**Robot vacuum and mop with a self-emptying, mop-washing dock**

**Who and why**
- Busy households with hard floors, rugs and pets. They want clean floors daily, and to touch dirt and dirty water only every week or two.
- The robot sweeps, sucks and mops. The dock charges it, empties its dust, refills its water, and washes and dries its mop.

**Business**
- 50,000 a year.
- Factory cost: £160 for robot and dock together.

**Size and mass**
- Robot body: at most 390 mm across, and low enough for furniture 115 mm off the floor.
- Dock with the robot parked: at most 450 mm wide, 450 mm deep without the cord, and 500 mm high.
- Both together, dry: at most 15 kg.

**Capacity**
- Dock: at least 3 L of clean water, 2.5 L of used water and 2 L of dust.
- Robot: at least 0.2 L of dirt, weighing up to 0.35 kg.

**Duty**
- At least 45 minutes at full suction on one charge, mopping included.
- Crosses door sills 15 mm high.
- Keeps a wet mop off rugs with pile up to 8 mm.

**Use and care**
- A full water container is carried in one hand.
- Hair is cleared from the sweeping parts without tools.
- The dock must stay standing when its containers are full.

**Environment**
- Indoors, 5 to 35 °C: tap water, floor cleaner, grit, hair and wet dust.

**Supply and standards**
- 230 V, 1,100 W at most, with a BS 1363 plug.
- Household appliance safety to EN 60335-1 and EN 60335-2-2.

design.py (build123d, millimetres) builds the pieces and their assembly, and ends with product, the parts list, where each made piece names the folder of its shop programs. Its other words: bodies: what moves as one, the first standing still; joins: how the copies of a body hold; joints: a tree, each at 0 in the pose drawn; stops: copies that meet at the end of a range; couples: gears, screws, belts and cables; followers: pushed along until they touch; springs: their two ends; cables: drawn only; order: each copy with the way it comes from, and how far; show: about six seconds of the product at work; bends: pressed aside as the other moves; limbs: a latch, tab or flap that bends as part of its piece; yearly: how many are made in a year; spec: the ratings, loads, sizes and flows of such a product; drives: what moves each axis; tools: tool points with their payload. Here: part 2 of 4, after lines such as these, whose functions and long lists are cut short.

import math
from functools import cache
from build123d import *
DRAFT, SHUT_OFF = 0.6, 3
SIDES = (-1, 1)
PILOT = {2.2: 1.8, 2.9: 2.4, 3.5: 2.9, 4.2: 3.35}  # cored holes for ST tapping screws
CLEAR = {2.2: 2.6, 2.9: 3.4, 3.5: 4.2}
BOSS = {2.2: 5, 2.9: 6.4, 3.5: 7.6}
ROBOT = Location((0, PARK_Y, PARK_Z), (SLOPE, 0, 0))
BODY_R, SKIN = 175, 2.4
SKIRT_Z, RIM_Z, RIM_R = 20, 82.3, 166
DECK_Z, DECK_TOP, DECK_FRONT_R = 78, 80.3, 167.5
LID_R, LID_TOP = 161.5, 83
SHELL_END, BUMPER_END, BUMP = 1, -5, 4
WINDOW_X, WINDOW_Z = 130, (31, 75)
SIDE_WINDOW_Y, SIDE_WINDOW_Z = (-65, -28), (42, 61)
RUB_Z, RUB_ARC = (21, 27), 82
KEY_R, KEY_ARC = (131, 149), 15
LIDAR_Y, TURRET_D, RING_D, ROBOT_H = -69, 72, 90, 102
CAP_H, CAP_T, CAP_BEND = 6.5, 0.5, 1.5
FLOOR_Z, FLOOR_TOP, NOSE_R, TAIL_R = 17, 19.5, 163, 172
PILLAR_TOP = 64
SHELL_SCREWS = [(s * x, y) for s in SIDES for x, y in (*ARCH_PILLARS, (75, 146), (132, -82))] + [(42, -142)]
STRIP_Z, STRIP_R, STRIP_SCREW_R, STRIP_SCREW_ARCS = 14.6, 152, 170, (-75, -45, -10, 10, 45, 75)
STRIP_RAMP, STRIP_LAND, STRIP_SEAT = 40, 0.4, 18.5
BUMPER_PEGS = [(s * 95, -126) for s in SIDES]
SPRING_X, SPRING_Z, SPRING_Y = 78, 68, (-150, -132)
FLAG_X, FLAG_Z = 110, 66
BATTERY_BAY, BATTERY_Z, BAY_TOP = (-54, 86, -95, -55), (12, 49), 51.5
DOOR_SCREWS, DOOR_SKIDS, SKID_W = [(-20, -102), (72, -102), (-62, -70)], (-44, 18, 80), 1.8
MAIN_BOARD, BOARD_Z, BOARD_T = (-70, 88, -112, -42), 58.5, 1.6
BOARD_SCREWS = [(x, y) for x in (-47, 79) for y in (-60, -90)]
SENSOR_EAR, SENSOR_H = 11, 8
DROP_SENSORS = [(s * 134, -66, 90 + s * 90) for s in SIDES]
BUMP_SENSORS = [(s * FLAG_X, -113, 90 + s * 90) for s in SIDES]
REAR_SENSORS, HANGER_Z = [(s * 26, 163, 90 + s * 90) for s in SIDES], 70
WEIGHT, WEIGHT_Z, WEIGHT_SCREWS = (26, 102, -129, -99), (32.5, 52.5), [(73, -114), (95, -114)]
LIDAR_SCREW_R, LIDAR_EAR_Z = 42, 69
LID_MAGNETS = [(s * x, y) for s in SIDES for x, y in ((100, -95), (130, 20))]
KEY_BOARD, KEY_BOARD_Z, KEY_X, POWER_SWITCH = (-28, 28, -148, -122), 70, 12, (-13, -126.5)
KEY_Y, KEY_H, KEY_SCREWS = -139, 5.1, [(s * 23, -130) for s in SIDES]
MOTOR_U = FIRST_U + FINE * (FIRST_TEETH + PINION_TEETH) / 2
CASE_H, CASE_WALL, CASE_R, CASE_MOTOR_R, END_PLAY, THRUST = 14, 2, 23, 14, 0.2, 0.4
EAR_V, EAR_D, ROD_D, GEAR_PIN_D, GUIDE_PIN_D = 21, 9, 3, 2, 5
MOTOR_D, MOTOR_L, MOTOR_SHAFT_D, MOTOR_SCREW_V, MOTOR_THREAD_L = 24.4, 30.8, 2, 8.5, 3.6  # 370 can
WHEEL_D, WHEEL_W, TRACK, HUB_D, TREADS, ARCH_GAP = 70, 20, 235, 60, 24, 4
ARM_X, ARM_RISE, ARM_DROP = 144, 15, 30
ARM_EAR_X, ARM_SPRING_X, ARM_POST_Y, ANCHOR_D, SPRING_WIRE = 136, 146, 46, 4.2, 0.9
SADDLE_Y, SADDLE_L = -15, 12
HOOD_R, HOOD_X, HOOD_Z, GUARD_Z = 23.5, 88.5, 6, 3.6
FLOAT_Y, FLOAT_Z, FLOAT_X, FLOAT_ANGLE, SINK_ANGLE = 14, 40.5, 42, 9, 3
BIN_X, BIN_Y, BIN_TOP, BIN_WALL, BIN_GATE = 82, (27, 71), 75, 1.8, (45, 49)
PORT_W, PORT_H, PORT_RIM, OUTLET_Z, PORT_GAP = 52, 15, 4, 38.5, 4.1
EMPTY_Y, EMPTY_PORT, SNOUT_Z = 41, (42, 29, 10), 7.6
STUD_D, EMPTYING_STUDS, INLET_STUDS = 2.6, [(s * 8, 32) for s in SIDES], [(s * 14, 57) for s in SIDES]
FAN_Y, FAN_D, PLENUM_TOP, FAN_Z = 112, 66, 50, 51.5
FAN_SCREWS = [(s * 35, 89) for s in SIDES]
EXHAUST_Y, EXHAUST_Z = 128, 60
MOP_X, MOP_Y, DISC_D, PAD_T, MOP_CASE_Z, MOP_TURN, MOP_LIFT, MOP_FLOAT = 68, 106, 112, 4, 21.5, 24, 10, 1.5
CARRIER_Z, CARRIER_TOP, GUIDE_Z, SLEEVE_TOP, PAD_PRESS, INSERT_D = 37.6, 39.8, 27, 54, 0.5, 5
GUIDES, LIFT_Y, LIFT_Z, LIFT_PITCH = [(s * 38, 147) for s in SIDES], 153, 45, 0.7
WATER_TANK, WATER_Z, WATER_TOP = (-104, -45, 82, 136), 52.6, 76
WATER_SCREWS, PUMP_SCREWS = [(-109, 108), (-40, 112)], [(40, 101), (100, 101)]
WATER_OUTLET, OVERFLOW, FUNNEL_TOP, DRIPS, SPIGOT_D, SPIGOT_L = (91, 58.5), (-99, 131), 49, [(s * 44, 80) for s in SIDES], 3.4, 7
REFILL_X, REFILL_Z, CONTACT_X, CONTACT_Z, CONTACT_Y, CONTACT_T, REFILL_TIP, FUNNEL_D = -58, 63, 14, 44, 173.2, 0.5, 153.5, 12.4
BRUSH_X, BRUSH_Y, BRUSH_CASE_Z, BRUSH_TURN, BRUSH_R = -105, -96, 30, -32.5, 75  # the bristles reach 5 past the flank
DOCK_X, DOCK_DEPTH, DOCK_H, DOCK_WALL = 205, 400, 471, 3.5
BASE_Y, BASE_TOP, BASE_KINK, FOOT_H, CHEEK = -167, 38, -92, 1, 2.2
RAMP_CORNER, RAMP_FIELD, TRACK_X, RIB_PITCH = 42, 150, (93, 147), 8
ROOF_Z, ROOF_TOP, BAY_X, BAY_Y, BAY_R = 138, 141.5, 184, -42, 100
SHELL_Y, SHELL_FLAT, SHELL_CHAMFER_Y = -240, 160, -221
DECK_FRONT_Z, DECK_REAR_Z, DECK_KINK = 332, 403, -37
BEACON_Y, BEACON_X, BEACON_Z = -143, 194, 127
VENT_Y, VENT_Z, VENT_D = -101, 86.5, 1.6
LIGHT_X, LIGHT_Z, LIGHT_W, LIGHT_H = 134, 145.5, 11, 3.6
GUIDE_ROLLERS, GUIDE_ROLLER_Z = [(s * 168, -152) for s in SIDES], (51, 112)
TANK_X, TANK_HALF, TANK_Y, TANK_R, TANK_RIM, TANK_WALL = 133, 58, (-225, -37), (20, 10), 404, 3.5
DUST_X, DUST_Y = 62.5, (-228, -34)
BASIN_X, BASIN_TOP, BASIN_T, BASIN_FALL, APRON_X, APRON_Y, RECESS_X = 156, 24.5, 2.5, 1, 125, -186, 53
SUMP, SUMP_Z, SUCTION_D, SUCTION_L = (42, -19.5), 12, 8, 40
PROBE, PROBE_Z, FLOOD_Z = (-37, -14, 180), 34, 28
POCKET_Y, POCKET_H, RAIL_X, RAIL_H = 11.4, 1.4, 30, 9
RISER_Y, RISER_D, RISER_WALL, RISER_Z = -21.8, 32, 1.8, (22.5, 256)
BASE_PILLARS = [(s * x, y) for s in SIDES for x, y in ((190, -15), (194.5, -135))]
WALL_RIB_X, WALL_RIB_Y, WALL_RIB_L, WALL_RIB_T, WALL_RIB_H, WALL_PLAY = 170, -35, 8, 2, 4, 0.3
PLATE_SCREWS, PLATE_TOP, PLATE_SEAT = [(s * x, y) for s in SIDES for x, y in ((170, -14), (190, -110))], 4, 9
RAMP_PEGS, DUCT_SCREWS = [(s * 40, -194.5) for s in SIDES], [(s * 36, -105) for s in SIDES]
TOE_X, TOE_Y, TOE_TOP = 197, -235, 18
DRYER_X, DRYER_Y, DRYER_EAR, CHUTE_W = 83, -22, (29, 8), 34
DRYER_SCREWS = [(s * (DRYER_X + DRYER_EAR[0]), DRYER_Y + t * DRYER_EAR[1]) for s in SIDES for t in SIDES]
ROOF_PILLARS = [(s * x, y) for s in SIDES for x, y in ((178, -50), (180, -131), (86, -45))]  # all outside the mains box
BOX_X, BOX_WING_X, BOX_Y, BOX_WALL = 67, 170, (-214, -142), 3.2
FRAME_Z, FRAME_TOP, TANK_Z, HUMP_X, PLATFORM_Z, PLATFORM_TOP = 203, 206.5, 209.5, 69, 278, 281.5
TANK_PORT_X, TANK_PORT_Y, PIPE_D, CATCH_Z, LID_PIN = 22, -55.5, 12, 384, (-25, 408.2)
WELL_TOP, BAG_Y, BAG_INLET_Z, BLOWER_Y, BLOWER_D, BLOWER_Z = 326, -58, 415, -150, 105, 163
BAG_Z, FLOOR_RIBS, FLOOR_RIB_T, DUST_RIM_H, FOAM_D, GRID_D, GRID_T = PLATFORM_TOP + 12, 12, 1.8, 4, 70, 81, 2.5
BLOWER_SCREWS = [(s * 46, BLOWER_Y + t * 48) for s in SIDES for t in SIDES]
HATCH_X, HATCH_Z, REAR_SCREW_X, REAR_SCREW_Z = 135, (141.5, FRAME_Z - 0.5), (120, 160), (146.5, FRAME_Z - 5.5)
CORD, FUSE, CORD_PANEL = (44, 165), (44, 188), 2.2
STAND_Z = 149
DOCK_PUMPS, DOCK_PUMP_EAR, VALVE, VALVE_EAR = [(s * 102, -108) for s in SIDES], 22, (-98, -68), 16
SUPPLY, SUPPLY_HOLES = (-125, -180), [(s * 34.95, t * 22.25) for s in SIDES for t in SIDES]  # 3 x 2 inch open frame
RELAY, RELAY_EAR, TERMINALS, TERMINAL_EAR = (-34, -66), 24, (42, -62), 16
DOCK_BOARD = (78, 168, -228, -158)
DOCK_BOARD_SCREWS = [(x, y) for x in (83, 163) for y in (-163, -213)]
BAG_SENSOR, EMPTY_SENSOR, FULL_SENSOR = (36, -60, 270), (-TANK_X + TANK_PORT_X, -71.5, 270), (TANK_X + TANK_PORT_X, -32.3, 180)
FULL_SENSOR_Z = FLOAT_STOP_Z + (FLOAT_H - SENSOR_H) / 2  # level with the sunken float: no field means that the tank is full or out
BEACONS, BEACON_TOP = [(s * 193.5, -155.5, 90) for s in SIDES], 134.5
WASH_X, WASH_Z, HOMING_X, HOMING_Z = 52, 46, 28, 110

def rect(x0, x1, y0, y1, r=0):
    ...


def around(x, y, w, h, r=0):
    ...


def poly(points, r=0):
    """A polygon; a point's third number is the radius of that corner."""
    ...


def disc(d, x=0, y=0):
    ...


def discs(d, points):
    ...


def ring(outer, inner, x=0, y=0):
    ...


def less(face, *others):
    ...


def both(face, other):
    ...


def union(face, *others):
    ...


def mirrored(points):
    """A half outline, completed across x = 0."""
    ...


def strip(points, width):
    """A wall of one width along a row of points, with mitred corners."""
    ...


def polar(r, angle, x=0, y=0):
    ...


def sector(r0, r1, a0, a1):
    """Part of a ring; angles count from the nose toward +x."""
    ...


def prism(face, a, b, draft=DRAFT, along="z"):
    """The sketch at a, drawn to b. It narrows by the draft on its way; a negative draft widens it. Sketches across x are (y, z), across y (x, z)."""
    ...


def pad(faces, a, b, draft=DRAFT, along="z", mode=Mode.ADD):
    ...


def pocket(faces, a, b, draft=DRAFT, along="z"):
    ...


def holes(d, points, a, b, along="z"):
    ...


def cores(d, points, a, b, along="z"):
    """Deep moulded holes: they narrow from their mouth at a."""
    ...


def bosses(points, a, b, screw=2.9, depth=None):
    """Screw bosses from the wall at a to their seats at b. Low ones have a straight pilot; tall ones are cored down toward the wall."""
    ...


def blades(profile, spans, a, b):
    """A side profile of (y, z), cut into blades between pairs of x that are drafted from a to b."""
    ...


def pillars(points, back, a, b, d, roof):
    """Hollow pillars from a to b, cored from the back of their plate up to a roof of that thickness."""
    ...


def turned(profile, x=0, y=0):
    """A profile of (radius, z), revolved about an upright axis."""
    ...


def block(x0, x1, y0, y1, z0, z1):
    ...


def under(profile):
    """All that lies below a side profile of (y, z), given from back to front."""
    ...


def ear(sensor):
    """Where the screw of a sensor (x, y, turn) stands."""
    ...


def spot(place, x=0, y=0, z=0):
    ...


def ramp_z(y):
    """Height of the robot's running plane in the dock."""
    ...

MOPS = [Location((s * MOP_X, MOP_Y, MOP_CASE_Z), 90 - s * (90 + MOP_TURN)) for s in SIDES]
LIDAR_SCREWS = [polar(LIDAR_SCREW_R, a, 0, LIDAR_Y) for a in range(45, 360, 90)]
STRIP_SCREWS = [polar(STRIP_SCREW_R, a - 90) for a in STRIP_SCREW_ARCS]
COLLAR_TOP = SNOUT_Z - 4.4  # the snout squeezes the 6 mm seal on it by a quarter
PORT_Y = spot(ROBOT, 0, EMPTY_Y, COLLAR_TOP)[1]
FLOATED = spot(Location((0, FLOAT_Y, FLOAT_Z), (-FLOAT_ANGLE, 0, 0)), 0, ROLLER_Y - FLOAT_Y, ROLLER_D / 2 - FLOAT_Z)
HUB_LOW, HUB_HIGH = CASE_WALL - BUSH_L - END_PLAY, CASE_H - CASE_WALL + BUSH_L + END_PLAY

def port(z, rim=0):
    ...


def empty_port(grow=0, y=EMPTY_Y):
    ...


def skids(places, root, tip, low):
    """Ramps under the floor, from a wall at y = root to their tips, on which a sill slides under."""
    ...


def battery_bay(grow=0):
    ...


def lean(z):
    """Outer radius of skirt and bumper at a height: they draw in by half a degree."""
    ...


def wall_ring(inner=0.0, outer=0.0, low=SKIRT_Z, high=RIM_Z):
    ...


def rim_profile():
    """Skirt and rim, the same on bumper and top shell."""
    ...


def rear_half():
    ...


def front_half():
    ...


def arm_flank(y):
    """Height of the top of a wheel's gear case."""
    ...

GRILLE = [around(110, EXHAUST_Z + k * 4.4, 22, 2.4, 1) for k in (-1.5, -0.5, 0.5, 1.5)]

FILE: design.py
@cache
def make_top_shell():
    with BuildPart() as p:
        add(turned(rim_profile() + [(RIM_R - 0.5, DECK_TOP), (RIM_R - 2, DECK_TOP), (RIM_R - 2, DECK_Z), (RIM_R + 1.6, DECK_Z), (RIM_R + 2, RIM_Z - 2.2), (lean(RIM_Z - 2.2) - SKIN, RIM_Z - 2.2)]))
        pad([around(s * 169.5, SHELL_END + 1.2, 8, 4.4) for s in SIDES], DECK_TOP, 25)  # returns at the bumper's gap
        add(rear_half(), mode=Mode.INTERSECT)
        pad(disc(2 * DECK_FRONT_R), DECK_TOP, DECK_Z, 0)
        pad([sector(164.8, DECK_FRONT_R, s * 87 - 4, s * 87 + 4) for s in SIDES], DECK_Z, 25)
        # under the deck
        bosses(SHELL_SCREWS, DECK_Z, PILLAR_TOP)
        bosses(WATER_SCREWS + PUMP_SCREWS, DECK_Z, WATER_Z + 2)
        bosses(LIDAR_SCREWS, DECK_Z, LIDAR_EAR_Z + 4, depth=6.3)
        bosses(KEY_SCREWS, DECK_Z, KEY_BOARD_Z + BOARD_T, 2.2, 7)
        bosses([ear(c) for c in DROP_SENSORS + BUMP_SENSORS + REAR_SENSORS], DECK_Z, HANGER_Z, 2.2)
        pad([less(around(s * SPRING_X, SPRING_Y[1] - 2, 11, 8), around(s * SPRING_X, SPRING_Y[1] - 4, 7.6, 8)) for s in SIDES], DECK_Z, SPRING_Z - 5)
        # the arms' upper stops: saddles under a cross rib, which stand on each gear case close to the axle and work in compression
        front, back = SADDLE_Y - SADDLE_L / 2, SADDLE_Y + SADDLE_L / 2
        saddle = poly([(front - 0.3, DECK_Z), (back + 0.3, DECK_Z), (back, arm_flank(back)), (front, arm_flank(front))])
        blades(saddle, [(s * (ARM_X - CASE_H + u), s * (ARM_X - CASE_H + u + 1.8)) for s in SIDES for u in (0, 5, 10)], DECK_Z, WHEEL_D / 2)
        pad([around(s * ARM_EAR_X, SADDLE_Y, 10, 1.6) for s in SIDES], DECK_Z, arm_flank(front) + 2)
        pad([rect(s * 100, s * 165.5, SADDLE_Y - 0.8, SADDLE_Y + 0.8) for s in SIDES], DECK_Z, 73.6)
        pad([ring(11.4, 8, *q) for q in GUIDES], DECK_Z, SLEEVE_TOP + MOP_LIFT)  # cups for the mop springs, and the carrier's upper stops
        holes(MOTOR_D, [spot(m, MOTOR_U) for m in MOPS], DECK_Z, DECK_Z + 0.9)  # room for the raised motors' tags
        pad(around(60, FLOATED[1], 2, 12), DECK_Z, FLOATED[2] + HOOD_R)  # the roller frame's upper stop
        pad(around(BRUSH_X, BRUSH_Y, 2, 6), DECK_Z, BRUSH_CASE_Z + HUB_HIGH + 1)  # keeps the side brush's magnet in its gear, as the carrier does the mops'
        pad(discs(9, LID_MAGNETS), DECK_Z, DECK_Z - 1, 0)
        holes(6.1, LID_MAGNETS, DECK_TOP, DECK_TOP - 1.5)
        holes(TURRET_D + 0.6, [(0, LIDAR_Y)], DECK_Z, DECK_TOP)
        holes(5, [(s * KEY_X, KEY_Y) for s in SIDES], DECK_Z, DECK_TOP)
        pocket(around(*POWER_SWITCH, 12, 6, 2), DECK_Z, DECK_TOP, 0)
        pocket([rect(-BIN_X - 1, BIN_X + 1, BIN_Y[0] - 1, BIN_Y[1] + 1, 2), rect(-20, 20, BIN_Y[0] - 16, BIN_Y[1] + 16, 6)], DECK_Z, DECK_TOP, 0)
        # in the back
        pocket(GRILLE, 150, 115, DRAFT, "y")
        pocket([around(s * CONTACT_X, CONTACT_Z, 12.4, 16.4, 1) for s in SIDES], CONTACT_Y, 180, 0, "y")
        pocket([around(s * CONTACT_X, CONTACT_Z + 8.4, 5, 2) for s in SIDES], 170, 180, 0, "y")
        holes(6, [(q[0], HANGER_Z - SENSOR_H / 2) for q in REAR_SENSORS], 168, 180, "y")
        holes(FUNNEL_D + 0.6, [(REFILL_X, REFILL_Z)], 156, 180, "y")
    return p.part


def front_window(grow=0):
    return rect(-WINDOW_X - grow, WINDOW_X + grow, WINDOW_Z[0] - grow, WINDOW_Z[1] + grow, 5 + grow)


def side_window(grow=0):
    return rect(SIDE_WINDOW_Y[0] - grow, SIDE_WINDOW_Y[1] + grow, SIDE_WINDOW_Z[0] - grow, SIDE_WINDOW_Z[1] + grow, 3 + grow)


PANE = 1.2
BUMPER_BOSS_TOP = 28


@cache
def make_bumper():
    with BuildPart() as p:
        add(turned(rim_profile() + [(RIM_R, DECK_TOP + 0.5), (lean(DECK_TOP + 0.2) - SKIN, DECK_TOP + 0.2)]))
        add(front_half(), mode=Mode.INTERSECT)
        # inside
        pad([sector(STRIP_SCREW_R - 2.8, BODY_R - 1, a - 1, a + 1) for a in STRIP_SCREW_ARCS], BUMPER_BOSS_TOP, SKIRT_Z)
        holes(PILOT[2.2], STRIP_SCREWS, SKIRT_Z, BUMPER_BOSS_TOP - 1)
        inside = wall_ring(-60, -PANE - 0.3)
        add([prism(face, -175, end, 1, "y") & inside for s in SIDES for face, end in (
            (disc(8.5, s * SPRING_X, SPRING_Z), SPRING_Y[0]), (disc(5.4, s * SPRING_X, SPRING_Z), SPRING_Y[0] + 9), (around(s * FLAG_X, FLAG_Z, 3.6, 6.5), BUMP_SENSORS[0][1] - BUMP / 2))])
        # rebates for the panes, and what the sensors look through
        skin = wall_ring(SKIN - PANE, 2)
        add([prism(front_window(0.15), -60, -180, 0, "y") & skin, prism(side_window(0.15), -140, -180, 0, "x") & skin], mode=Mode.SUBTRACT)
        pocket(rect(-62, 62, 40, 64, 4), -150, -180, 0, "y")
        pocket(side_window(-2.5), -150, -180, 0, "x")
    return p.part


@cache
def make_front_window():
    with BuildPart() as p:
        add(wall_ring(SKIN - PANE, 0.3))
        pad(front_window(), -100, -180, 0, "y", Mode.INTERSECT)
    return p.part


@cache
def make_side_window():
    with BuildPart() as p:
        add(wall_ring(SKIN - PANE, 0.2))
        pad(side_window(), -140, -180, 0, "x", Mode.INTERSECT)
    return p.part


@cache
def make_rubbing_strip():
    low, high = RUB_Z
    with BuildPart() as p:
        add(turned([(lean(low), low), (BODY_R + 1.3, low), (BODY_R + 1.2, high, 0.6), (lean(high), high)]))
        pad(sector(160, 190, -RUB_ARC, RUB_ARC), 0, 40, 0, mode=Mode.INTERSECT)
    return p.part


@cache
def make_lower_strip():
    """Its face is a ramp right up to the bumper's foot, so that a sill lifts the nose."""
    top, rim, lip = FLOOR_Z - 0.25, BODY_R - 0.4, SKIRT_Z - STRIP_LAND
    heel = rim - (lip - STRIP_Z) / math.tan(math.radians(STRIP_RAMP))
    underside = [(STRIP_R, STRIP_Z), (heel, STRIP_Z), (rim - 0.02, lip), (rim, SKIRT_Z)]
    with BuildPart() as p:
        add(turned(underside + [(rim - 3, SKIRT_Z), (heel - 0.8, top), (STRIP_R, top)]))
        add(front_half(), mode=Mode.INTERSECT)
        pad(discs(5.6, STRIP_SCREWS), top, SKIRT_Z)
        pad([around(x, y - BUMP / 2, 17, 14, 3) for x, y in BUMPER_PEGS], STRIP_Z, top, 0)
        add(turned(underside[1:] + [(rim, STRIP_Z)]), mode=Mode.SUBTRACT)
        holes(CLEAR[2.2], STRIP_SCREWS, STRIP_Z, SKIRT_Z)
        cores(4.5, STRIP_SCREWS, STRIP_Z, STRIP_SEAT)
        pocket([around(x, y - BUMP / 2, 10.8, 3 + BUMP, 1) for x, y in BUMPER_PEGS], STRIP_Z, top, 0)  # the pegs' slots end the bumper's travel
        pocket([around(s * 139, -42, 24, 22, 2) for s in SIDES], STRIP_Z, top, 0)
    return p.part


def lid_notch():
    """For a fingernail, under the lid's back edge"""
    return prism(rect(-25, 25, LID_R - 8, LID_R + 5), DECK_TOP, DECK_TOP + 1.1, 0)


@cache
def make_lid():
    with BuildPart() as p:
        add(turned([(0, DECK_TOP), (LID_R, DECK_TOP), (LID_R - 0.05, LID_TOP, 1.2), (0, LID_TOP)]))
        pocket([disc(RING_D + 1, 0, LIDAR_Y), sector(KEY_R[0] - 0.3, KEY_R[1] + 0.3, -KEY_ARC - 0.15, KEY_ARC + 0.15)], DECK_TOP, LID_TOP, 0)
        holes(6.1, LID_MAGNETS, DECK_TOP, DECK_TOP + 1.5)
        add(lid_notch(), mode=Mode.SUBTRACT)
    return p.part


@cache
def make_key_strip():
    """A soft pad, bonded to the deck at its ends and its middle; each half gives, and its peg presses a key."""
    with BuildPart() as p:
        pad(sector(*KEY_R, -KEY_ARC, KEY_ARC), LID_TOP, DECK_TOP, 0)
        pocket([sector(KEY_R[0] - 1, KEY_R[1] + 1, s * 0.6, s * (KEY_ARC - 4)) for s in SIDES], DECK_TOP, LID_TOP - 1.5, 0)
        pocket(around(0, -sum(KEY_R) / 2, 0.8, 20), LID_TOP, LID_TOP - 0.4, 0)  # seam between the keys
        pad(discs(3.6, [(s * KEY_X, KEY_Y) for s in SIDES]), LID_TOP - 1.5, KEY_BOARD_Z + BOARD_T + KEY_H + 0.3)
    return p.part


@cache
def make_turret_ring():
    with BuildPart() as p:
        add(turned([(TURRET_D / 2 + 0.3, DECK_TOP), (RING_D / 2, DECK_TOP), (RING_D / 2 - 0.1, LID_TOP), (RING_D / 2 - 1.5, LID_TOP), (TURRET_D / 2 + 0.4, LID_TOP - 0.9)]))
    return p.part


@cache
def make_turret_guard():
    r, top, foot = TURRET_D / 2 - CAP_T - 0.05, ROBOT_H - CAP_T - 0.08, LIDAR_EAR_Z + 2
    with BuildPart() as p:
        add(turned([(0, top), (r - 0.06, top, CAP_BEND + 0.1), (r, ROBOT_H - CAP_H), (r - 2, ROBOT_H - CAP_H), (r - 2.1, top - 2), (0, top - 2)]))
        post = poly([(r - 4.1, top - 2), (r - 3.8, foot), (LIDAR_SCREW_R, foot), (LIDAR_SCREW_R, foot + 2), (r + 0.3, foot + 2), (r + 0.03, ROBOT_H - CAP_H), (r - 0.5, ROBOT_H - CAP_H), (r - 1, top - 2)])
        add([(prism(post, -2, 2, 0, "y") & prism(around(0, 0, 100, 3.5), top, foot, 0.5)).rotate(Axis.Z, a) for a in range(45, 360, 90)])
        feet = [polar(LIDAR_SCREW_R, a) for a in range(45, 360, 90)]
        pad(discs(7.5, feet), foot, foot + 2, 0)
        holes(CLEAR[2.9], feet, foot, foot + 2)
    return p.part


def cap_form(grow=0.0, low=ROBOT_H - CAP_H):
    r, top = TURRET_D / 2 - CAP_T + grow, ROBOT_H - CAP_T + grow
    return turned([(0, low), (r, low), (r, top, CAP_BEND + grow), (0, top)])


@cache
def make_turret_cap():
    with BuildPart() as p:
        add(cap_form(CAP_T))
        add(cap_form(), mode=Mode.SUBTRACT)
    return p.part


# Bin, air and water in the robot

def bin_outline(inset=0):
    return rect(-BIN_X + inset, BIN_X - inset, BIN_Y[0] + inset, BIN_Y[1] - inset, 4 - inset)


FILTER_X, FILTER_Y, SPONGE_T, FLAP_T = 40, (56.2, 66.2), 3, 2.5
BIN_FLOOR, FILTER_H = FLOOR_TOP + BIN_WALL, 53.5


@cache
def make_bin():
    with BuildPart() as p:
        pad(bin_outline(), BIN_TOP, FLOOR_TOP, 0.5)
        chamfer(p.edges().group_by(Axis.Z)[0], 1)  # leads in between bellows and gasket
        pad(around(0, sum(BIN_Y) / 2, 34, BIN_Y[1] - BIN_Y[0] + 6, 2), BIN_TOP, BIN_TOP - 2, 0)  # lips for finger and thumb
        pocket(bin_outline(BIN_WALL), BIN_TOP, BIN_FLOOR, 0.5)
        rail = [(FILTER_X + 0.2, BIN_Y[1] - 1), (FILTER_X + 0.2, FILTER_Y[0] - SPONGE_T), (FILTER_X - 3, FILTER_Y[0] - SPONGE_T), (FILTER_X - 3, FILTER_Y[0] - SPONGE_T - 1.8), (FILTER_X + 2, FILTER_Y[0] - SPONGE_T - 1.8), (FILTER_X + 2, BIN_Y[1] - 1)]
        pad([poly([(s * x, y) for x, y in rail]) for s in SIDES], BIN_FLOOR, BIN_TOP - 4, 0.5)
        pocket(port(FLOAT_Z), BIN_Y[0] - 1, BIN_Y[0] + 3, 0, "y")
        pocket(port(OUTLET_Z), BIN_Y[1] + 1, BIN_Y[1] - 3, 0, "y")
        pocket(around(0, EMPTY_Y + 2, 33, 16, 5.5), FLOOR_TOP, BIN_FLOOR, 0)
        holes(STUD_D, EMPTYING_STUDS, FLOOR_TOP, BIN_FLOOR)
        holes(STUD_D, INLET_STUDS, BIN_Y[0] - 1, BIN_Y[0] + 3, "y")
    return p.part


@cache
def make_bin_lid():
    with BuildPart() as p:
        pad(bin_outline(), BIN_TOP, BIN_TOP + 2, 0)
        pad(less(bin_outline(BIN_WALL - 0.03), bin_outline(BIN_WALL + 1.4)), BIN_TOP, BIN_TOP - 3, 0.5)  # plugs in tight
        pad(around(0, sum(BIN_Y) / 2, 50, 2, 0.9), BIN_TOP + 2, DECK_TOP - 0.3)  # grip
    return p.part


def studs(points, z, side):
    """Barbed studs on a flap's face at z, which are pulled through the bin's wall."""
    r, neck = STUD_D / 2, BIN_WALL + 0.02
    add([turned([(u, z + side * h) for u, h in ((0, 0), (r, 0), (r, neck), (r + 0.5, neck), (r + 0.5, neck + 0.5), (r - 0.4, neck + 2), (0, neck + 2))], *q) for q in points])


@cache
def make_inlet_flap():
    """Hangs from its two studs; the fan's air bends it open."""
    with BuildPart() as p:
        pad(around(0, 4.5, PORT_W + 6, PORT_H + 15, 3), 0, 1, 0)
        studs([(x, z - FLOAT_Z) for x, z in INLET_STUDS], 0, -1)
    return p.part


@cache
def make_emptying_flap():
    """Smaller than snout, seal and dust port, so that the dock's suction bends it right down into them."""
    with BuildPart() as p:
        pad(empty_port(-1.6), 0, FLAP_T, 0)
        studs(EMPTYING_STUDS, FLAP_T, 1)
    return p.part


@cache
def make_port_gasket():
    with BuildPart() as p:
        pad(less(port(0, PORT_RIM + 1.2), port(0, -0.8)), 0, 6, 0)
    return p.part


@cache
def make_sponge():
    with BuildPart() as p:
        pad(around(0, 0, 2 * FILTER_X, FILTER_H, 1), 0, SPONGE_T, 0)
    return p.part


@cache
def make_filter_seal():
    with BuildPart() as p:
        pad(less(around(0, 0, 2 * FILTER_X, FILTER_H - 3, 1), around(0, 0, 2 * FILTER_X - 14, FILTER_H - 17, 1)), 0, 4, 0)
    return p.part


PLENUM_Y = BIN_Y[1] + PORT_GAP


def plenum_outline(inset=0):
    half = PORT_W / 2 + PORT_RIM - inset
    return poly([(-half, PLENUM_Y + inset, 0.5), (half, PLENUM_Y + inset, 0.5), (half, FAN_Y + 22 - inset, 22 - inset), (-half, FAN_Y + 22 - inset, 22 - inset)])


def fan_ears():
    return [around(0, FAN_SCREWS[0][1], 2 * FAN_SCREWS[1][0] + 8, 8, 3.9)]


@cache
def make_fan_duct():
    with BuildPart() as p:
        pad(plenum_outline(), PLENUM_TOP, FLOOR_TOP, -0.5)
        pad(fan_ears(), PLENUM_TOP, PLENUM_TOP - 2.5, 0)
        pocket(plenum_outline(2), FLOOR_TOP, PLENUM_TOP - 2.5, 0.5)
        pocket(port(OUTLET_Z), PLENUM_Y - 1, PLENUM_Y + 3, 0, "y")
        holes(30, [(0, FAN_Y)], PLENUM_TOP - 2.5, PLENUM_TOP)
        holes(CLEAR[2.9], FAN_SCREWS, PLENUM_TOP - 2.5, PLENUM_TOP)
    return p.part


@cache
def make_fan_gasket():
    with BuildPart() as p:
        pad(ring(42, 30, 0, FAN_Y), 0, 2.2, 0)
    return p.part


def exhaust(grow=0):
    return around(EXHAUST_Y, EXHAUST_Z, 20 + 2 * grow, 14 + 2 * grow, 3 + grow)


@cache
def make_exhaust_duct():
    with BuildPart() as p:
        pad(less(exhaust(2), exhaust(-0.25)), 34, 135, 0, "x")
        pad(disc(2 * (lean(EXHAUST_Z + 10) - SKIN - 0.2)), 0, 100, 0, mode=Mode.INTERSECT)
    return p.part


def water_outline(inset=0):
    x0, x1, y0, y1 = WATER_TANK
    return rect(x0 + inset, x1 - inset, y0 + inset, y1 - inset, 8 - inset)


@cache
def make_water_tank():
    with BuildPart() as p:
        pad(water_outline(), WATER_Z, WATER_TOP)
        pad([around(x, y, 13, 7.5, 3.7).moved(Location((-2.7 if x > -70 else 2.7, 0))) for x, y in WATER_SCREWS], WATER_Z, WATER_Z + 2, 0)
        pocket(water_outline(1.7), WATER_TOP, WATER_Z + 2)
        holes(CLEAR[2.9], WATER_SCREWS, WATER_Z, WATER_Z + 2)
        holes(8, [(REFILL_X, REFILL_Z)], WATER_TANK[3] - 4, WATER_TANK[3] + 1, "y")
        # spigot for the pump's hose, at the low end
        wall = WATER_TANK[1]
        pad(disc(SPIGOT_D, *WATER_OUTLET), wall - 1, wall + SPIGOT_L, along="x")
        cores(1.5, [WATER_OUTLET], wall + SPIGOT_L, wall - 3, "x")
        # overflow and vent: what the dock fills in too much runs down the chassis's chute onto the pad
        pad(disc(5.8, *OVERFLOW), WATER_Z + 2, WATER_TOP - 2.5)
        pad(disc(5.4, *OVERFLOW), WATER_Z, FUNNEL_TOP - 3)
        cores(3.3, [OVERFLOW], WATER_TOP - 2.5, WATER_Z)
        cores(3.05, [OVERFLOW], FUNNEL_TOP - 3, WATER_Z)
    return p.part


@cache
def make_water_lid():
    with BuildPart() as p:
        pad(water_outline(0.25), WATER_TOP, WATER_TOP + 1.8, 0)
        pad(less(water_outline(1.8), water_outline(3)), WATER_TOP, WATER_TOP - 1.5, 0)
    return p.part


@cache
def make_battery_door():
    with BuildPart() as p:
        pad(battery_bay(2), FLOOR_Z, BATTERY_Z[0] - 2, 2)
        pad([around(x, y + 2, 8, 12, 3.9) if y < BATTERY_BAY[2] else around(x + 2.5, y, 13, 8, 3.9) for x, y in DOOR_SCREWS], FLOOR_Z, FLOOR_Z - 2, 0)
        skids(DOOR_SKIDS, BATTERY_BAY[2] - 1, BATTERY_BAY[2] - 14, BATTERY_Z[0] - 2)
        pocket(battery_bay(), FLOOR_Z, BATTERY_Z[0], 2)
        holes(CLEAR[2.9], DOOR_SCREWS, FLOOR_Z - 2, FLOOR_Z)
    return p.part


@cache
def make_counterweight():
    """Keeps the centre of gravity ahead of the axle when bin and tank are full and the mops are raised."""
    with BuildPart() as p:
        pad(rect(*WEIGHT), *WEIGHT_Z, 0)
        holes(CLEAR[3.5], WEIGHT_SCREWS, *WEIGHT_Z)
    return p.part


PLATE_W, PLATE_H, TAB_W, TAB_L, PLATE_BEND = 12, 15.5, 3, 7, 0.5


@cache
def make_charging_plate():
    """Lies flat, with its solder tab bent up."""
    edge, t = PLATE_H / 2, CONTACT_T
    with BuildPart() as p:
        pad(around(0, -0.5, PLATE_W, PLATE_H - 1, 1), 0, t, 0)
        pad(poly([(edge - 2, 0), (edge + PLATE_BEND + t, 0, PLATE_BEND + t), (edge + PLATE_BEND + t, TAB_L), (edge + PLATE_BEND, TAB_L), (edge + PLATE_BEND, t, PLATE_BEND), (edge - 2, t)]), -TAB_W / 2, TAB_W / 2, 0, "x")
        holes(2, [(0, -edge + 3)], 0, t)
    return p.part


def circuit_board(outline, screws, screw):
    with BuildPart() as p:
        pad(rect(*outline), 0, BOARD_T, 0)
        holes(CLEAR[screw], screws, 0, BOARD_T)
    return p.part


@cache
def make_main_board():
    return circuit_board(MAIN_BOARD, BOARD_SCREWS, 2.2)


@cache
def make_key_board():
    return circuit_board(KEY_BOARD, KEY_SCREWS, 2.2)


@cache
def make_dock_board():
    return circuit_board(DOCK_BOARD, DOCK_BOARD_SCREWS, 2.9)


# The dock

def base_top(drop=0):
    return under([(10, BASE_TOP - drop), (BASE_KINK, BASE_TOP - drop), (BASE_Y, ramp_z(BASE_Y) + CHEEK - drop), (APRON_Y - 1, ramp_z(BASE_Y) + CHEEK - drop)])

def slope(rise=0):
    return under([(0, ramp_z(0) + rise), (-DOCK_DEPTH - 5, ramp_z(-DOCK_DEPTH - 5) + rise)])


def basin_z(y):
    """The basin's floor falls to the back."""
    return BASIN_TOP - (y - APRON_Y) * math.tan(math.radians(BASIN_FALL))


def basin_floor(drop=0):
    return under([(y, basin_z(y) - drop) for y in (10, -DOCK_DEPTH)])


def basin(grow=0):
    """Its apron reaches under the pads' front edges; behind the bay wall lie the dryers' chutes and the recess with riser and sump."""
    x, back, lip = BASIN_X + grow, BAY_Y + 1.5 + grow, 2.6 - grow
    bowl = poly(mirrored([(APRON_X - lip, APRON_Y + lip), (APRON_X - lip, BASE_Y + lip), (x, BASE_Y + lip), (x, back, 72 + grow), (RECESS_X + grow, back), (RECESS_X + grow, -5.5 + grow)]))
    return union(bowl, *(around(s * DRYER_X, DRYER_Y - 12, CHUTE_W + 2 * grow, 36 + 2 * grow) for s in SIDES))


def sump(grow=0):
    return around(*SUMP, 16 + 2 * grow, 21 + 2 * grow, 3 + grow)


BASE_X, TONGUE_X, TONGUE_Y, SEAL_W = DOCK_X - 0.5, 48, -200, 4
RISER_BORE, RISER_TOP = RISER_D - 2 * RISER_WALL, RISER_Z[1] - 2
SUCTION_Z = SUMP_Z + 2.5


def base_plan(i=0):
    return poly(mirrored([(APRON_X - i, APRON_Y + i, 0), (APRON_X - i, BASE_Y + i, 0), (BASE_X - i, BASE_Y + i, 0), (BASE_X - i, -0.5 - i, 8 - i)]))


def under_tongue():
    return prism(rect(-TONGUE_X - 1.3, TONGUE_X + 1.3, TONGUE_Y - 6, APRON_Y + 8), FOOT_H - 1, BASIN_TOP, SHUT_OFF) & basin_floor(BASIN_T)


@cache
def make_base():
    with BuildPart() as p:
        add(prism(base_plan(), FOOT_H, BASE_TOP) & base_top())
        add((prism(base_plan(DOCK_WALL), FOOT_H, BASE_TOP) & base_top(DOCK_WALL)) - (prism(basin(2.8), BASE_TOP, SUMP_Z) - basin_floor(BASIN_T)), mode=Mode.SUBTRACT)
        # basin, dust port and what the bay wall hides
        add(prism(basin(), BASE_TOP, SUMP_Z) - basin_floor(), mode=Mode.SUBTRACT)
        add(block(-BASIN_X, BASIN_X, APRON_Y - 1, BASE_Y + 4, BASIN_TOP, 50) - slope(-0.4), mode=Mode.SUBTRACT)
        add(under_tongue(), mode=Mode.SUBTRACT)
        add(prism(rect(-TONGUE_X, TONGUE_X, TONGUE_Y, APRON_Y + 1, 0.5), SUMP_Z, BASIN_TOP, 0) - basin_floor(BASIN_T))
        add(prism(empty_port(SEAL_W, PORT_Y), BASIN_TOP - 1, 40) & slope(COLLAR_TOP))
        pocket(empty_port(0, PORT_Y), 40, SUMP_Z)
        holes(5.6, RAMP_PEGS, SUMP_Z, BASIN_TOP)
        pad(disc(RISER_D + 2, 0, RISER_Y), RISER_Z[0] - 2, RISER_Z[0], 0)
        pad(disc(RISER_BORE - 0.4, 0, RISER_Y), RISER_Z[0], RISER_Z[0] + 10)
        pocket(disc(RISER_BORE - 4, 0, RISER_Y), RISER_Z[0] + 10, SUMP_Z)
        # sump, with a slotted socket that holds the suction pipe off its floor
        rim = basin_z(SUMP[1])
        pad(sump(BASIN_T), rim - 1, SUMP_Z - BASIN_T)
        pocket(sump(), rim + 1, SUMP_Z)
        pad(disc(SUCTION_D + 4, *SUMP), SUMP_Z, SUCTION_Z + 7)
        cores(SUCTION_D + 0.16, [SUMP], SUCTION_Z + 7, SUCTION_Z)
        pocket(around(*SUMP, 5, 14), SUCTION_Z + 7, SUMP_Z)
        bosses([ear(PROBE)], basin_z(PROBE[1]) - 1, PROBE_Z + SENSOR_H - 2, 2.2, 8)
        pillars(BASE_PILLARS, BASE_TOP - 7, BASE_TOP - 3, ROOF_Z, 12, 12)
        cores(PILOT[3.5], BASE_PILLARS, ROOF_Z, ROOF_Z - 10.5)
        inset = BAY_WALL + (ROOF_Z - BASE_TOP) * math.tan(HALF_DEGREE) + WALL_PLAY + WALL_RIB_L / 2  # four ribs inside the bay wall's foot keep it in its place
        ribs = [rib for s in SIDES for rib in (around(s * (DOCK_X - inset), WALL_RIB_Y, WALL_RIB_L, WALL_RIB_T), around(s * WALL_RIB_X, -inset, WALL_RIB_T, WALL_RIB_L))]
        pad(ribs, BASE_TOP, BASE_TOP + WALL_RIB_H, 3)
        bosses(PLATE_SCREWS, BASE_TOP - 3, PLATE_SEAT)
        bosses(DUCT_SCREWS, basin_z(DUCT_SCREWS[0][1]) - 1, PLATE_SEAT, depth=9)
        pad([rect(s * TOE_X - 1.8, s * TOE_X + 1.8, TOE_Y, BASE_Y + 2) for s in SIDES], FOOT_H, TOE_TOP)  # toes under the ramp keep the full dock from tipping
        pad(discs(BOSS[2.9], DRYER_SCREWS), BASE_TOP - 2, BASE_TOP - 10)
        holes(PILOT[2.9], DRYER_SCREWS, BASE_TOP, BASE_TOP - 8.5)
        pad(discs(10, GUIDE_ROLLERS), BASE_TOP - 4, GUIDE_ROLLER_Z[0] - 0.2)
        holes(GUIDE_PIN_D, GUIDE_ROLLERS, GUIDE_ROLLER_Z[0], BASE_TOP + 1)
        cores(4.2, GUIDE_ROLLERS, BASE_TOP - 8, BASE_TOP + 1)
    return p.part


RAMP_GAP, RAMP_WALL = 0.6, 3.8
RAMP_BACK, NOTCH_X, NOTCH_Y = BASE_Y - RAMP_GAP, APRON_X + RAMP_GAP, APRON_Y - RAMP_GAP


def ramp_plan(i=0):
    return poly(mirrored([(BASE_X - i, -DOCK_DEPTH + i, RAMP_CORNER - i), (BASE_X - i, RAMP_BACK - i, 0), (NOTCH_X + i, RAMP_BACK - i, 0), (NOTCH_X + i, NOTCH_Y - i, 0)]))


def over_tongue():
    return prism(rect(-TONGUE_X - 2.3, TONGUE_X + 2.3, NOTCH_Y - 6, NOTCH_Y + 5), 0, BASIN_TOP, SHUT_OFF)


def over_toes():
    return [prism(rect(s * TOE_X - 3.3, s * TOE_X + 3.3, TOE_Y - 2, RAMP_BACK + 5), 0, TOE_TOP + 0.5, SHUT_OFF) for s in SIDES]


@cache
def make_ramp():
    nose = -DOCK_DEPTH
    field = lambda i: block(-RAMP_FIELD - i, RAMP_FIELD + i, nose - 5, 0, -20, 60)
    lip = under([(0, 60), (nose + 30, 13), (nose, 2), (nose - 5, 1)])
    with BuildPart() as p:
        add(prism(ramp_plan(), 0, 40) & slope(CHEEK) & lip)
        add(field(0) - slope(), mode=Mode.SUBTRACT)
        room = prism(ramp_plan(DOCK_WALL), 0, 40) & block(-300, 300, nose + 12, 0, 0, 60) & slope(CHEEK - RAMP_WALL)
        ribs = [around(x, -280, 2.4, 300) for x in (-120, -62, 62, 120)] + [around(0, y, 420, 2.4) for y in (-215, -260, -305)]
        add(room - (field(RAMP_WALL) - slope(-RAMP_WALL)) - [prism(rib, 40, -1) for rib in ribs], mode=Mode.SUBTRACT)
        # ribbed wheel tracks
        middle, width = sum(TRACK_X) / 2, TRACK_X[1] - TRACK_X[0]
        grips = [k * RIB_PITCH for k in range(-22, 4) if abs(k) not in (1, 2)]
        tracks = [prism(around(s * middle, -80.5, width, 217), 0.1, -1.4, 0) - [prism(around(s * middle, y, width - 6, 3.6), -1.4, 0, 20) for y in grips] for s in SIDES]
        add([t.moved(ROBOT) for t in tracks], mode=Mode.SUBTRACT)
        # wheel pockets: two cross ribs hold each tyre on the slope, and a flared kerb centres it
        kerb = TRACK / 2 + WHEEL_W / 2 + 2.5
        for s in SIDES:
            add([prism(rect(s * (TRACK_X[0] + 3), s * kerb, t * POCKET_Y - 2.2, t * POCKET_Y + 2.2), -1.5, POCKET_H, 15).moved(ROBOT) for t in SIDES])
            add(prism(strip([(s * (kerb + 7), -34), (s * kerb, -12), (s * kerb, 18)], 3.4), -1.5, 4, 10).moved(ROBOT))
            rail = prism(poly([(6, -1), (29, -1), (29, RAIL_H), (27, RAIL_H)]), -60, 60, 0, "x") & prism(around(s * RAIL_X, 0, 2.4, 100), -1, RAIL_H)
            add(rail.moved(ROBOT))  # lifts the pad over the dust port's seal
        # it drops over the base's tongue and toes
        add([over_tongue(), *over_toes()], mode=Mode.SUBTRACT)
        pocket(empty_port(SEAL_W + 0.8, PORT_Y), BASIN_TOP, 40)
        pad(discs(5, RAMP_PEGS), ramp_z(RAMP_PEGS[0][1]) - 2, BASIN_TOP - BASIN_T - 2)
    return p.part


@cache
def make_wash_tray():
    """Lies in the robot's frame. A channel leads each nozzle's water into a pad's face, ribs scrub it, and slots strain the water and let the warm air up."""
    back, floor = 174, -4.3
    plan = lambda i: less(poly(mirrored([(BASIN_X - 3 - i, 55 + i, 3), (BASIN_X - 3 - i, back - i, 72 - i)])), around(0, 50, 62 + 2 * i, 24 + 2 * i, 3))
    with BuildPart() as p:
        pad(plan(0), -6.5, -0.5, 1)
        pocket(plan(2), -0.5, floor, 1)
        pad([rect(12, 44 if a > 180 else 62, -1, 1, 0.9).moved(Location((s * MOP_X, MOP_Y), a)) for s in SIDES for a in (90 - s * 60, 210, 270, 330)], floor, 0)
        pad([rect(s * WASH_X - 4, s * WASH_X + 4, MOP_Y + 6, back - 1) for s in SIDES], floor, 0)
        pocket([rect(s * WASH_X - 2.4, s * WASH_X + 2.4, MOP_Y + 7.6, back + 1) for s in SIDES], 0, floor)
        pocket([around(s * x, 63, 2, 8) for s in SIDES for x in range(40, 66, 5)], -6.5, floor, 0)
        pocket([around(s * (MOP_X + t * u), MOP_Y, 2, 18) for s in SIDES for t in SIDES for u in range(26, 57, 5)] + [around(s * x, 148, 2, 24) for s in SIDES for x in range(62, 98, 5)], -6.5, floor, 0)
        legs = [prism(ring(9, 5.4, s * x, y), -6.5, -30) for s in SIDES for x, y in ((135, 68), (36, 160))]
        add([leg - basin_floor().moved(ROBOT.inverse()) for leg in legs])
    return p.part


@cache
def make_port_seal():
    with BuildPart() as p:
        pad(less(empty_port(SEAL_W), empty_port(-0.2)), 0, 6, 0)
    return p.part


def duct(i=0):
    return rect(-28 + i, 28 - i, PORT_Y - 18.5 + i, -5 - i, 10 - i)


@cache
def make_duct_gasket():
    with BuildPart() as p:
        pad(less(duct(-0.7), duct(3.2)), 0, 3, 0)
    return p.part


@cache
def make_base_plate():
    """Closes the base from below; its trough leads the dust from the port to the riser."""
    with BuildPart() as p:
        pad(union(base_plan(DOCK_WALL + 0.3), duct(-0.5), around(0, APRON_Y + 3, 2 * TONGUE_X, 6)), FOOT_H, PLATE_TOP, 0)
        add(prism(less(duct(), duct(2.4)), PLATE_TOP, BASIN_TOP) & basin_floor(BASIN_T + 2))
        add([prism(around(s * 91, y, 116, 2), PLATE_TOP, BASIN_TOP) & basin_floor(BASIN_T) for s in SIDES for y in (-90, -140)])  # ribs under the basin
        pillars(PLATE_SCREWS + DUCT_SCREWS, FOOT_H, PLATE_TOP, PLATE_SEAT, 10.6, 2.5)
        holes(CLEAR[2.9], PLATE_SCREWS + DUCT_SCREWS, PLATE_SEAT - 3, PLATE_SEAT)
    return p.part


@cache
def make_riser():
    with BuildPart() as p:
        pad(ring(RISER_D, RISER_BORE, 0, RISER_Y), RISER_Z[0], RISER_TOP, 0)
    return p.part


@cache
def make_suction_pipe():
    return washer(SUCTION_D, SUCTION_D - 2, SUCTION_L)


@cache
def make_riser_elbow():
    outline = lambda i: rect(-24 + i, 24 - i, BAG_Y - 19 + i, -6 - i, 12 - i)
    with BuildPart() as p:
        pad(outline(0), PLATFORM_Z, RISER_Z[1], 1)
        pocket(outline(2), PLATFORM_Z, RISER_Z[1] + 2, 1)
        pad(disc(RISER_BORE - 0.4, 0, RISER_Y), RISER_Z[1], RISER_Z[1] - 10)
        pocket(disc(RISER_BORE - 4, 0, RISER_Y), RISER_Z[1] + 2, RISER_Z[1] - 10)
    return p.part


def bay_plan(i=0):
    return poly(mirrored([(0, BAY_Y + i, 0), (BAY_X + i, BAY_Y + i, BAY_R + i), (BAY_X + i, BASE_Y + i, 4.5 - i), (DOCK_X - i, BASE_Y + i, 13 - i), (DOCK_X - i, -i, 8 - i)])[1:])


BAY_WALL = 3
VENTS = [(VENT_Y + 2.5 * c, VENT_Z + 1.5 * r) for c in range(-6, 7) for r in range(-5, 6) if (c + r) % 2 and (abs(c), abs(r)) != (6, 5)]
DOCK_CONTACT_Z, DOCK_REFILL_Z = spot(ROBOT, 0, CONTACT_Y + CONTACT_T, CONTACT_Z)[2], spot(ROBOT, 0, REFILL_TIP + 2, REFILL_Z)[2]
BAY_HOLES = [(s * CONTACT_X, DOCK_CONTACT_Z) for s in SIDES] + [(s * HOMING_X, HOMING_Z) for s in SIDES] + [(REFILL_X, DOCK_REFILL_Z)] + [(s * WASH_X, WASH_Z) for s in SIDES]


def bay_sleeve():
    return prism(bay_plan(), ROOF_Z, 30, 0.5) - prism(bay_plan(BAY_WALL), ROOF_Z, 30, 0.5)


def beacon_corner(side, grow=0):
    return prism(rect(*sorted((side * (BEACON_X - grow), side * 220)), -180, BEACON_Y + grow), ROOF_Z + 1, BEACON_Z)


@cache
def make_bay_wall():
    with BuildPart() as p:
        add(bay_sleeve())
        add([base_top()] + [beacon_corner(s) for s in SIDES], mode=Mode.SUBTRACT)
        holes(VENT_D, VENTS, -DOCK_X, -DOCK_X + 5, "x")
        pad(discs(11, BAY_HOLES[:2] + BAY_HOLES[4:5]), BAY_Y + 1.5, BAY_Y - 3.5, 1, "y")
        holes(6, BAY_HOLES, BAY_Y - 4, BAY_Y + 5, "y")
    return p.part


def beacon_window(side):
    with BuildPart() as p:
        add(bay_sleeve())
        add(beacon_corner(side, -0.1), mode=Mode.INTERSECT)
    return p.part


@cache
def make_left_beacon_window():
    return beacon_window(-1)


@cache
def make_right_beacon_window():
    return beacon_window(1)


@cache
def make_guide_roller():
    low, high = GUIDE_ROLLER_Z
    middle = (low + high) / 2
    with BuildPart() as p:
        add(turned([(2.9, low), (4.2, low), (5.7, low + 7, 10), (6, middle), (5.7, high - 7, 10), (4.2, high), (2.9, high), (2.6, middle)]))
    return p.part


def shell_plan(i=0):
    turn = math.atan2(SHELL_CHAMFER_Y - SHELL_Y, DOCK_X - SHELL_FLAT)
    return poly(mirrored([(SHELL_FLAT - i * math.tan(turn / 2), SHELL_Y + i, 0), (DOCK_X - i, SHELL_CHAMFER_Y + i * math.tan(math.pi / 4 - turn / 2), 18 - i), (DOCK_X - i, -i, 8 - i)]))


def deck(drop=0):
    fall = (DECK_REAR_Z - DECK_FRONT_Z) / (DECK_KINK - SHELL_Y)
    return under([(10, DECK_REAR_Z - drop), (DECK_KINK, DECK_REAR_Z - drop), (SHELL_Y - 10, DECK_FRONT_Z - 10 * fall - drop)])


def shell_lean(z):
    return (z - ROOF_Z) * math.tan(math.radians(0.5))


REAR_SCREWS = [(s * x, z) for x in REAR_SCREW_X for z in REAR_SCREW_Z for s in SIDES]


@cache
def make_dock_shell():
    with BuildPart() as p:
        add(prism(shell_plan(), ROOF_Z, DECK_REAR_Z + 1, 0.5) & deck())
        add(prism(shell_plan(DOCK_WALL), ROOF_Z, DECK_REAR_Z + 1, 0.5) & deck(DOCK_WALL), mode=Mode.SUBTRACT)
        well = [(68, TANK_Y[0] - 2.5, 20), (198.5, TANK_Y[0] - 2.5, 27), (198.5, -29, 16), (TANK_X + 33, -29, 0), (TANK_X + 33, -19, 2), (TANK_X - 33, -19, 2), (TANK_X - 33, -29, 0), (68, -29, 16)]
        pocket([poly([(s * x, y, r) for x, y, r in well]) for s in SIDES] + [dust_plan(-0.6)], DECK_FRONT_Z - 5, DECK_REAR_Z + 1, 0)
        pocket(around(LIGHT_X, LIGHT_Z, LIGHT_W, LIGHT_H, 1.7), SHELL_Y, SHELL_Y + 5, 0.5, "y")
        pocket(rect(-HATCH_X, HATCH_X, *HATCH_Z, 4), 0, -5, DRAFT, "y")
        holes(CLEAR[3.5], REAR_SCREWS[4:], 1, -5, "y")
    return p.part


@cache
def make_status_light():
    with BuildPart() as p:
        pad(around(0, 0, LIGHT_W - 0.06, LIGHT_H - 0.06, 1.65), 0, DOCK_WALL, 0.5)
    return p.part


def rear_lugs(z, back, a, b):
    """Lugs on roof and frame for the screws through the back, cored from the back of their plate."""
    face = -DOCK_WALL - shell_lean(z)
    pad([rect(x - 3.6, x + 3.6, face - 10, face - 0.06) for x, h in REAR_SCREWS if h == z], a, b)
    pocket([around(x, face - 6, 4, 7, 1) for x, h in REAR_SCREWS if h == z], back, 2 * z - b)
    cores(PILOT[3.5], [q for q in REAR_SCREWS if q[1] == z], face + 1, face - 11, "y")


def spread(at, offsets):
    return [(at[0] + x, at[1] + y) for x, y in offsets]


def pair(at, half):
    return spread(at, [(-half, 0), (half, 0)])


UNIT_SCREWS = [(x, y + s * DOCK_PUMP_EAR) for x, y in DOCK_PUMPS for s in SIDES] + pair(VALVE, VALVE_EAR) + pair(RELAY, RELAY_EAR) + pair(TERMINALS, TERMINAL_EAR)
SUPPLY_SCREWS = spread(SUPPLY, SUPPLY_HOLES)


@cache
def make_roof():
    with BuildPart() as p:
        gate_room = rect(-DOCK_X, DOCK_X, SHELL_Y, SHELL_Y + DOCK_WALL + 0.9)
        pad(less(shell_plan(DOCK_WALL + 0.3), gate_room), ROOF_Z, ROOF_TOP)
        pad(less(shell_plan(DOCK_WALL + 0.5), shell_plan(DOCK_WALL + 2.7), gate_room.moved(Location((0, 0.2))), around(LIGHT_X, SHELL_Y, 16, 20), around(0, 0, 40, 20)), ROOF_TOP, ROOF_TOP + 6)
        # the mains box: walls up to the frame close it off from pumps, valve and hoses; leads leave by notches at the top
        (front, middle), back = BOX_Y, -DOCK_WALL - 0.9
        box = strip([(-BOX_X, back), (-BOX_X, middle), (-BOX_WING_X, middle), (-BOX_WING_X, front), (BOX_X, front), (BOX_X, back)], BOX_WALL)
        pad(union(box, strip([(BOX_X, middle), (BOX_WING_X, middle)], BOX_WALL)), ROOF_TOP, FRAME_Z, 0.5)
        pocket([around(BOX_X, -202, 8, 14), around(125, middle, 30, 8)], FRAME_Z, FRAME_Z - 12, SHUT_OFF)
        pillars(ROOF_PILLARS, ROOF_Z, ROOF_TOP, FRAME_Z, 13.4, 12)
        cores(PILOT[3.5], ROOF_PILLARS, FRAME_Z, FRAME_Z - 10.5)
        bosses(UNIT_SCREWS + SUPPLY_SCREWS + DOCK_BOARD_SCREWS, ROOF_TOP, STAND_Z, depth=9)
        pad([around(*q, 11.4, 9.8, 4.8) for q in GUIDE_ROLLERS], ROOF_Z, GUIDE_ROLLER_Z[1] + 0.4)
        pocket([around(*q, 7.6, 6, 2.9) for q in GUIDE_ROLLERS], GUIDE_ROLLER_Z[1] + 0.4, ROOF_Z + 1.2, 0.5)  # slots take up the shrinkage
        holes(CLEAR[3.5], BASE_PILLARS, ROOF_Z, ROOF_TOP)
        bosses([ear(q) for q in BEACONS], ROOF_Z, BEACON_TOP, 2.2, 6)
        pocket([around(s * 133, -26, 74, 18, 8) for s in SIDES] + [around(x, y + 2, 8, 7, 1) for x, y, _ in BEACONS], ROOF_TOP, ROOF_Z, 0.5)  # ways for hoses and leads, and drains
        pocket(around(0, RISER_Y + 10, RISER_D + 1, RISER_D + 21, RISER_D / 2), ROOF_TOP, ROOF_Z)
        rear_lugs(REAR_SCREW_Z[0], ROOF_Z, ROOF_TOP, REAR_SCREW_Z[0] + 3.6)
    return p.part


TANK_PORTS = [(s * TANK_X + t * TANK_PORT_X, TANK_PORT_Y) for s in SIDES for t in SIDES]
CLEAN_PORT, VENT_PORT, DIRTY_PORT, AIR_PORT = TANK_PORTS
SEALED_PORTS, WELL_DRAINS = [CLEAN_PORT, DIRTY_PORT, AIR_PORT], [VENT_PORT, (TANK_X, TANK_PORT_Y)]  # the clean tank's vent overflows into its well's drain


def dust_plan(i=0):
    return rect(-DUST_X + i, DUST_X - i, DUST_Y[0] + i, DUST_Y[1] - i, 20 - i)


def hump(i=0):
    return rect(-HUMP_X + i, HUMP_X - i, DUST_Y[0] - 5 + i, 20, 6 - i)


def tower(i=0):
    return rect(FULL_SENSOR[0] - 17 + i, FULL_SENSOR[0] + 8 - i, TANK_Y[1] - 1 + i, -17 - i, 4 - i)


def behind_hump():
    return prism(rect(-100, 100, -6, 60), PLATFORM_TOP + 40, 180)


@cache
def make_frame():
    plan = shell_plan(DOCK_WALL + shell_lean(FRAME_TOP + 10) + 0.4)
    with BuildPart() as p:
        pad(plan, FRAME_Z, FRAME_TOP)
        pad(hump(), FRAME_Z, PLATFORM_TOP)
        pocket(hump(DOCK_WALL), FRAME_Z, PLATFORM_Z)
        add(behind_hump(), mode=Mode.SUBTRACT)
        pad([rect(s * (BOX_X + 3), s * x, y - 1.1, y + 1.1) for s in SIDES for x, y in ((BOX_WING_X - 4, -190), (196, -110))], FRAME_Z, FRAME_Z - 14)
        pad(around(0, -8.4, 2 * HUMP_X - 3, 2), PLATFORM_TOP, PLATFORM_TOP + 6)  # keeps spilt water off the cord's entry
        # tank wells with their ports
        pad([less(tank_plan(-2.4), tank_plan(1.4)).moved(Location((s * TANK_X, 0))) for s in SIDES], FRAME_TOP, WELL_TOP, 0.5)
        pad([around(s * TANK_X, y, 70, 2.4) for s in SIDES for y in (-190, -110)] + [ring(20.6, 17.4, *q) for q in SEALED_PORTS], FRAME_TOP, TANK_Z, 0)
        for d, ports in ((6.6, [CLEAN_PORT, AIR_PORT, *WELL_DRAINS]), (8.6, [DIRTY_PORT])):  # spigots for silicone hose 7 x 5 and 10 x 7
            pad(discs(d, ports), FRAME_Z, FRAME_Z - 12)
            pocket(discs(d - 2.2, ports), FRAME_TOP, FRAME_Z - 12)
        # hollow tower for the full sensor, with the way for its lead and plug
        pad(tower(), FRAME_TOP, FULL_SENSOR_Z, 0.5)
        add(prism(tower(2.6), FRAME_Z, FULL_SENSOR_Z - 2.6, 0.5) - prism(around(ear(FULL_SENSOR)[0] - 1.4, FULL_SENSOR[1] - 1.4, 8, 8, 2.5), FULL_SENSOR_Z, FULL_SENSOR_Z - 9), mode=Mode.SUBTRACT)
        holes(PILOT[2.2], [ear(FULL_SENSOR)], FULL_SENSOR_Z, FULL_SENSOR_Z - 7.5)
        pocket(around(FULL_SENSOR[0] - 3, -24.5, 10, 6, 1), FULL_SENSOR_Z - 2.6, FULL_SENSOR_Z, 0)
        holes(CLEAR[3.5], ROOF_PILLARS, FRAME_Z, FRAME_TOP)
        # seat of the dust container, bag spigot, blower inlet
        pad(less(dust_plan(6.2), dust_plan(8.2)), PLATFORM_TOP, PLATFORM_TOP + DUST_RIM_H)
        ray = rect(FOAM_D / 2 + 0.1, 2 * DUST_X, -FLOOR_RIB_T / 2, FLOOR_RIB_T / 2)  # ribs carry bag and grid, and the air runs between them to the filter
        pad([both(ray.moved(Location((0, BLOWER_Y), 360 * k / FLOOR_RIBS)), dust_plan(6.8)) for k in range(FLOOR_RIBS)], PLATFORM_TOP, BAG_Z)
        holes(GRID_D + 1.6, [(0, BLOWER_Y)], BAG_Z - GRID_T, BAG_Z)
        pad(disc(RISER_D, 0, BAG_Y), PLATFORM_TOP, BAG_INLET_Z)  # it ends under the bag's top, above the heap
        pocket(disc(RISER_BORE - 0.5, 0, BAG_Y), PLATFORM_Z, BAG_INLET_Z)
        pocket([around(x, BLOWER_Y, 4, 44 - abs(x), 1.9) for x in range(-21, 22, 7)], PLATFORM_Z, PLATFORM_TOP)
        holes(3, [BAG_SENSOR], PLATFORM_Z, PLATFORM_TOP)
        bosses(BLOWER_SCREWS, PLATFORM_Z, PLATFORM_Z - 12, 3.5, 12)
        bosses([ear(BAG_SENSOR)], PLATFORM_Z, PLATFORM_Z - SENSOR_H + 2, 2.2)
        bosses([ear(EMPTY_SENSOR)], FRAME_Z, FRAME_Z - SENSOR_H + 2, 2.2)
        rear_lugs(REAR_SCREW_Z[1], FRAME_TOP, FRAME_Z, REAR_SCREW_Z[1] - 3.6)
    return p.part


@cache
def make_rear_cover():
    """Drawn flat, in (x, z) of the dock's back."""
    low, high = HATCH_Z
    with BuildPart() as p:
        pad(rect(-HATCH_X + 0.3, HATCH_X - 0.3, low + 0.7, high - 0.3, 3.7), 0, 2.8, 0)
        pad(discs(8, REAR_SCREWS[:4]), 2.8, DOCK_WALL, 0)
        holes(CLEAR[3.5], REAR_SCREWS[:4], 0, DOCK_WALL)
        pocket([around(x, (low + high) / 2, 3, 50, 1.4) for x in range(-58, 27, 7)] + [both(disc(12, *CORD), around(*CORD, 14, 10.8)), disc(12.3, *FUSE)], 0, 2.8, 0)
        holes(17, [CORD], CORD_PANEL, 2.8)  # the cord bush snaps behind a panel of 2.4 at most
    return p.part


@cache
def make_blower_box():
    top, floor = PLATFORM_Z - 12, BLOWER_Z - 6
    with BuildPart() as p:
        pad(disc(BLOWER_D + 16, 0, BLOWER_Y), top, floor - 3, 1)
        pad([around(0, 0, 2 * math.dist(BLOWER_SCREWS[0], (0, BLOWER_Y)) + 10, 10, 4.9).moved(Location((0, BLOWER_Y), math.degrees(math.atan2(y - BLOWER_Y, x)))) for x, y in BLOWER_SCREWS[:2]], top, top - 3, 0)
        pocket(disc(BLOWER_D + 10, 0, BLOWER_Y), top, floor, 1)
        pad(ring(74, 70.2, 0, BLOWER_Y), floor, floor + 4)
        pocket([sector(40, 51, a, a + 30).moved(Location((0, BLOWER_Y))) for a in range(0, 360, 45)] + [disc(20, 0, BLOWER_Y)], floor - 3, floor, 0)
        holes(CLEAR[3.5], BLOWER_SCREWS, top - 3, top)
    return p.part


def washer(outer, inner, thickness):
    with BuildPart() as p:
        pad(ring(outer, inner) if inner else disc(outer), 0, thickness, 0)
    return p.part


@cache
def make_riser_seal():
    return washer(RISER_D + 2, RISER_BORE - 0.3, 3)


@cache
def make_blower_ring():
    return washer(70, 52, 6)


@cache
def make_blower_filter():
    return washer(FOAM_D, 0, 8)
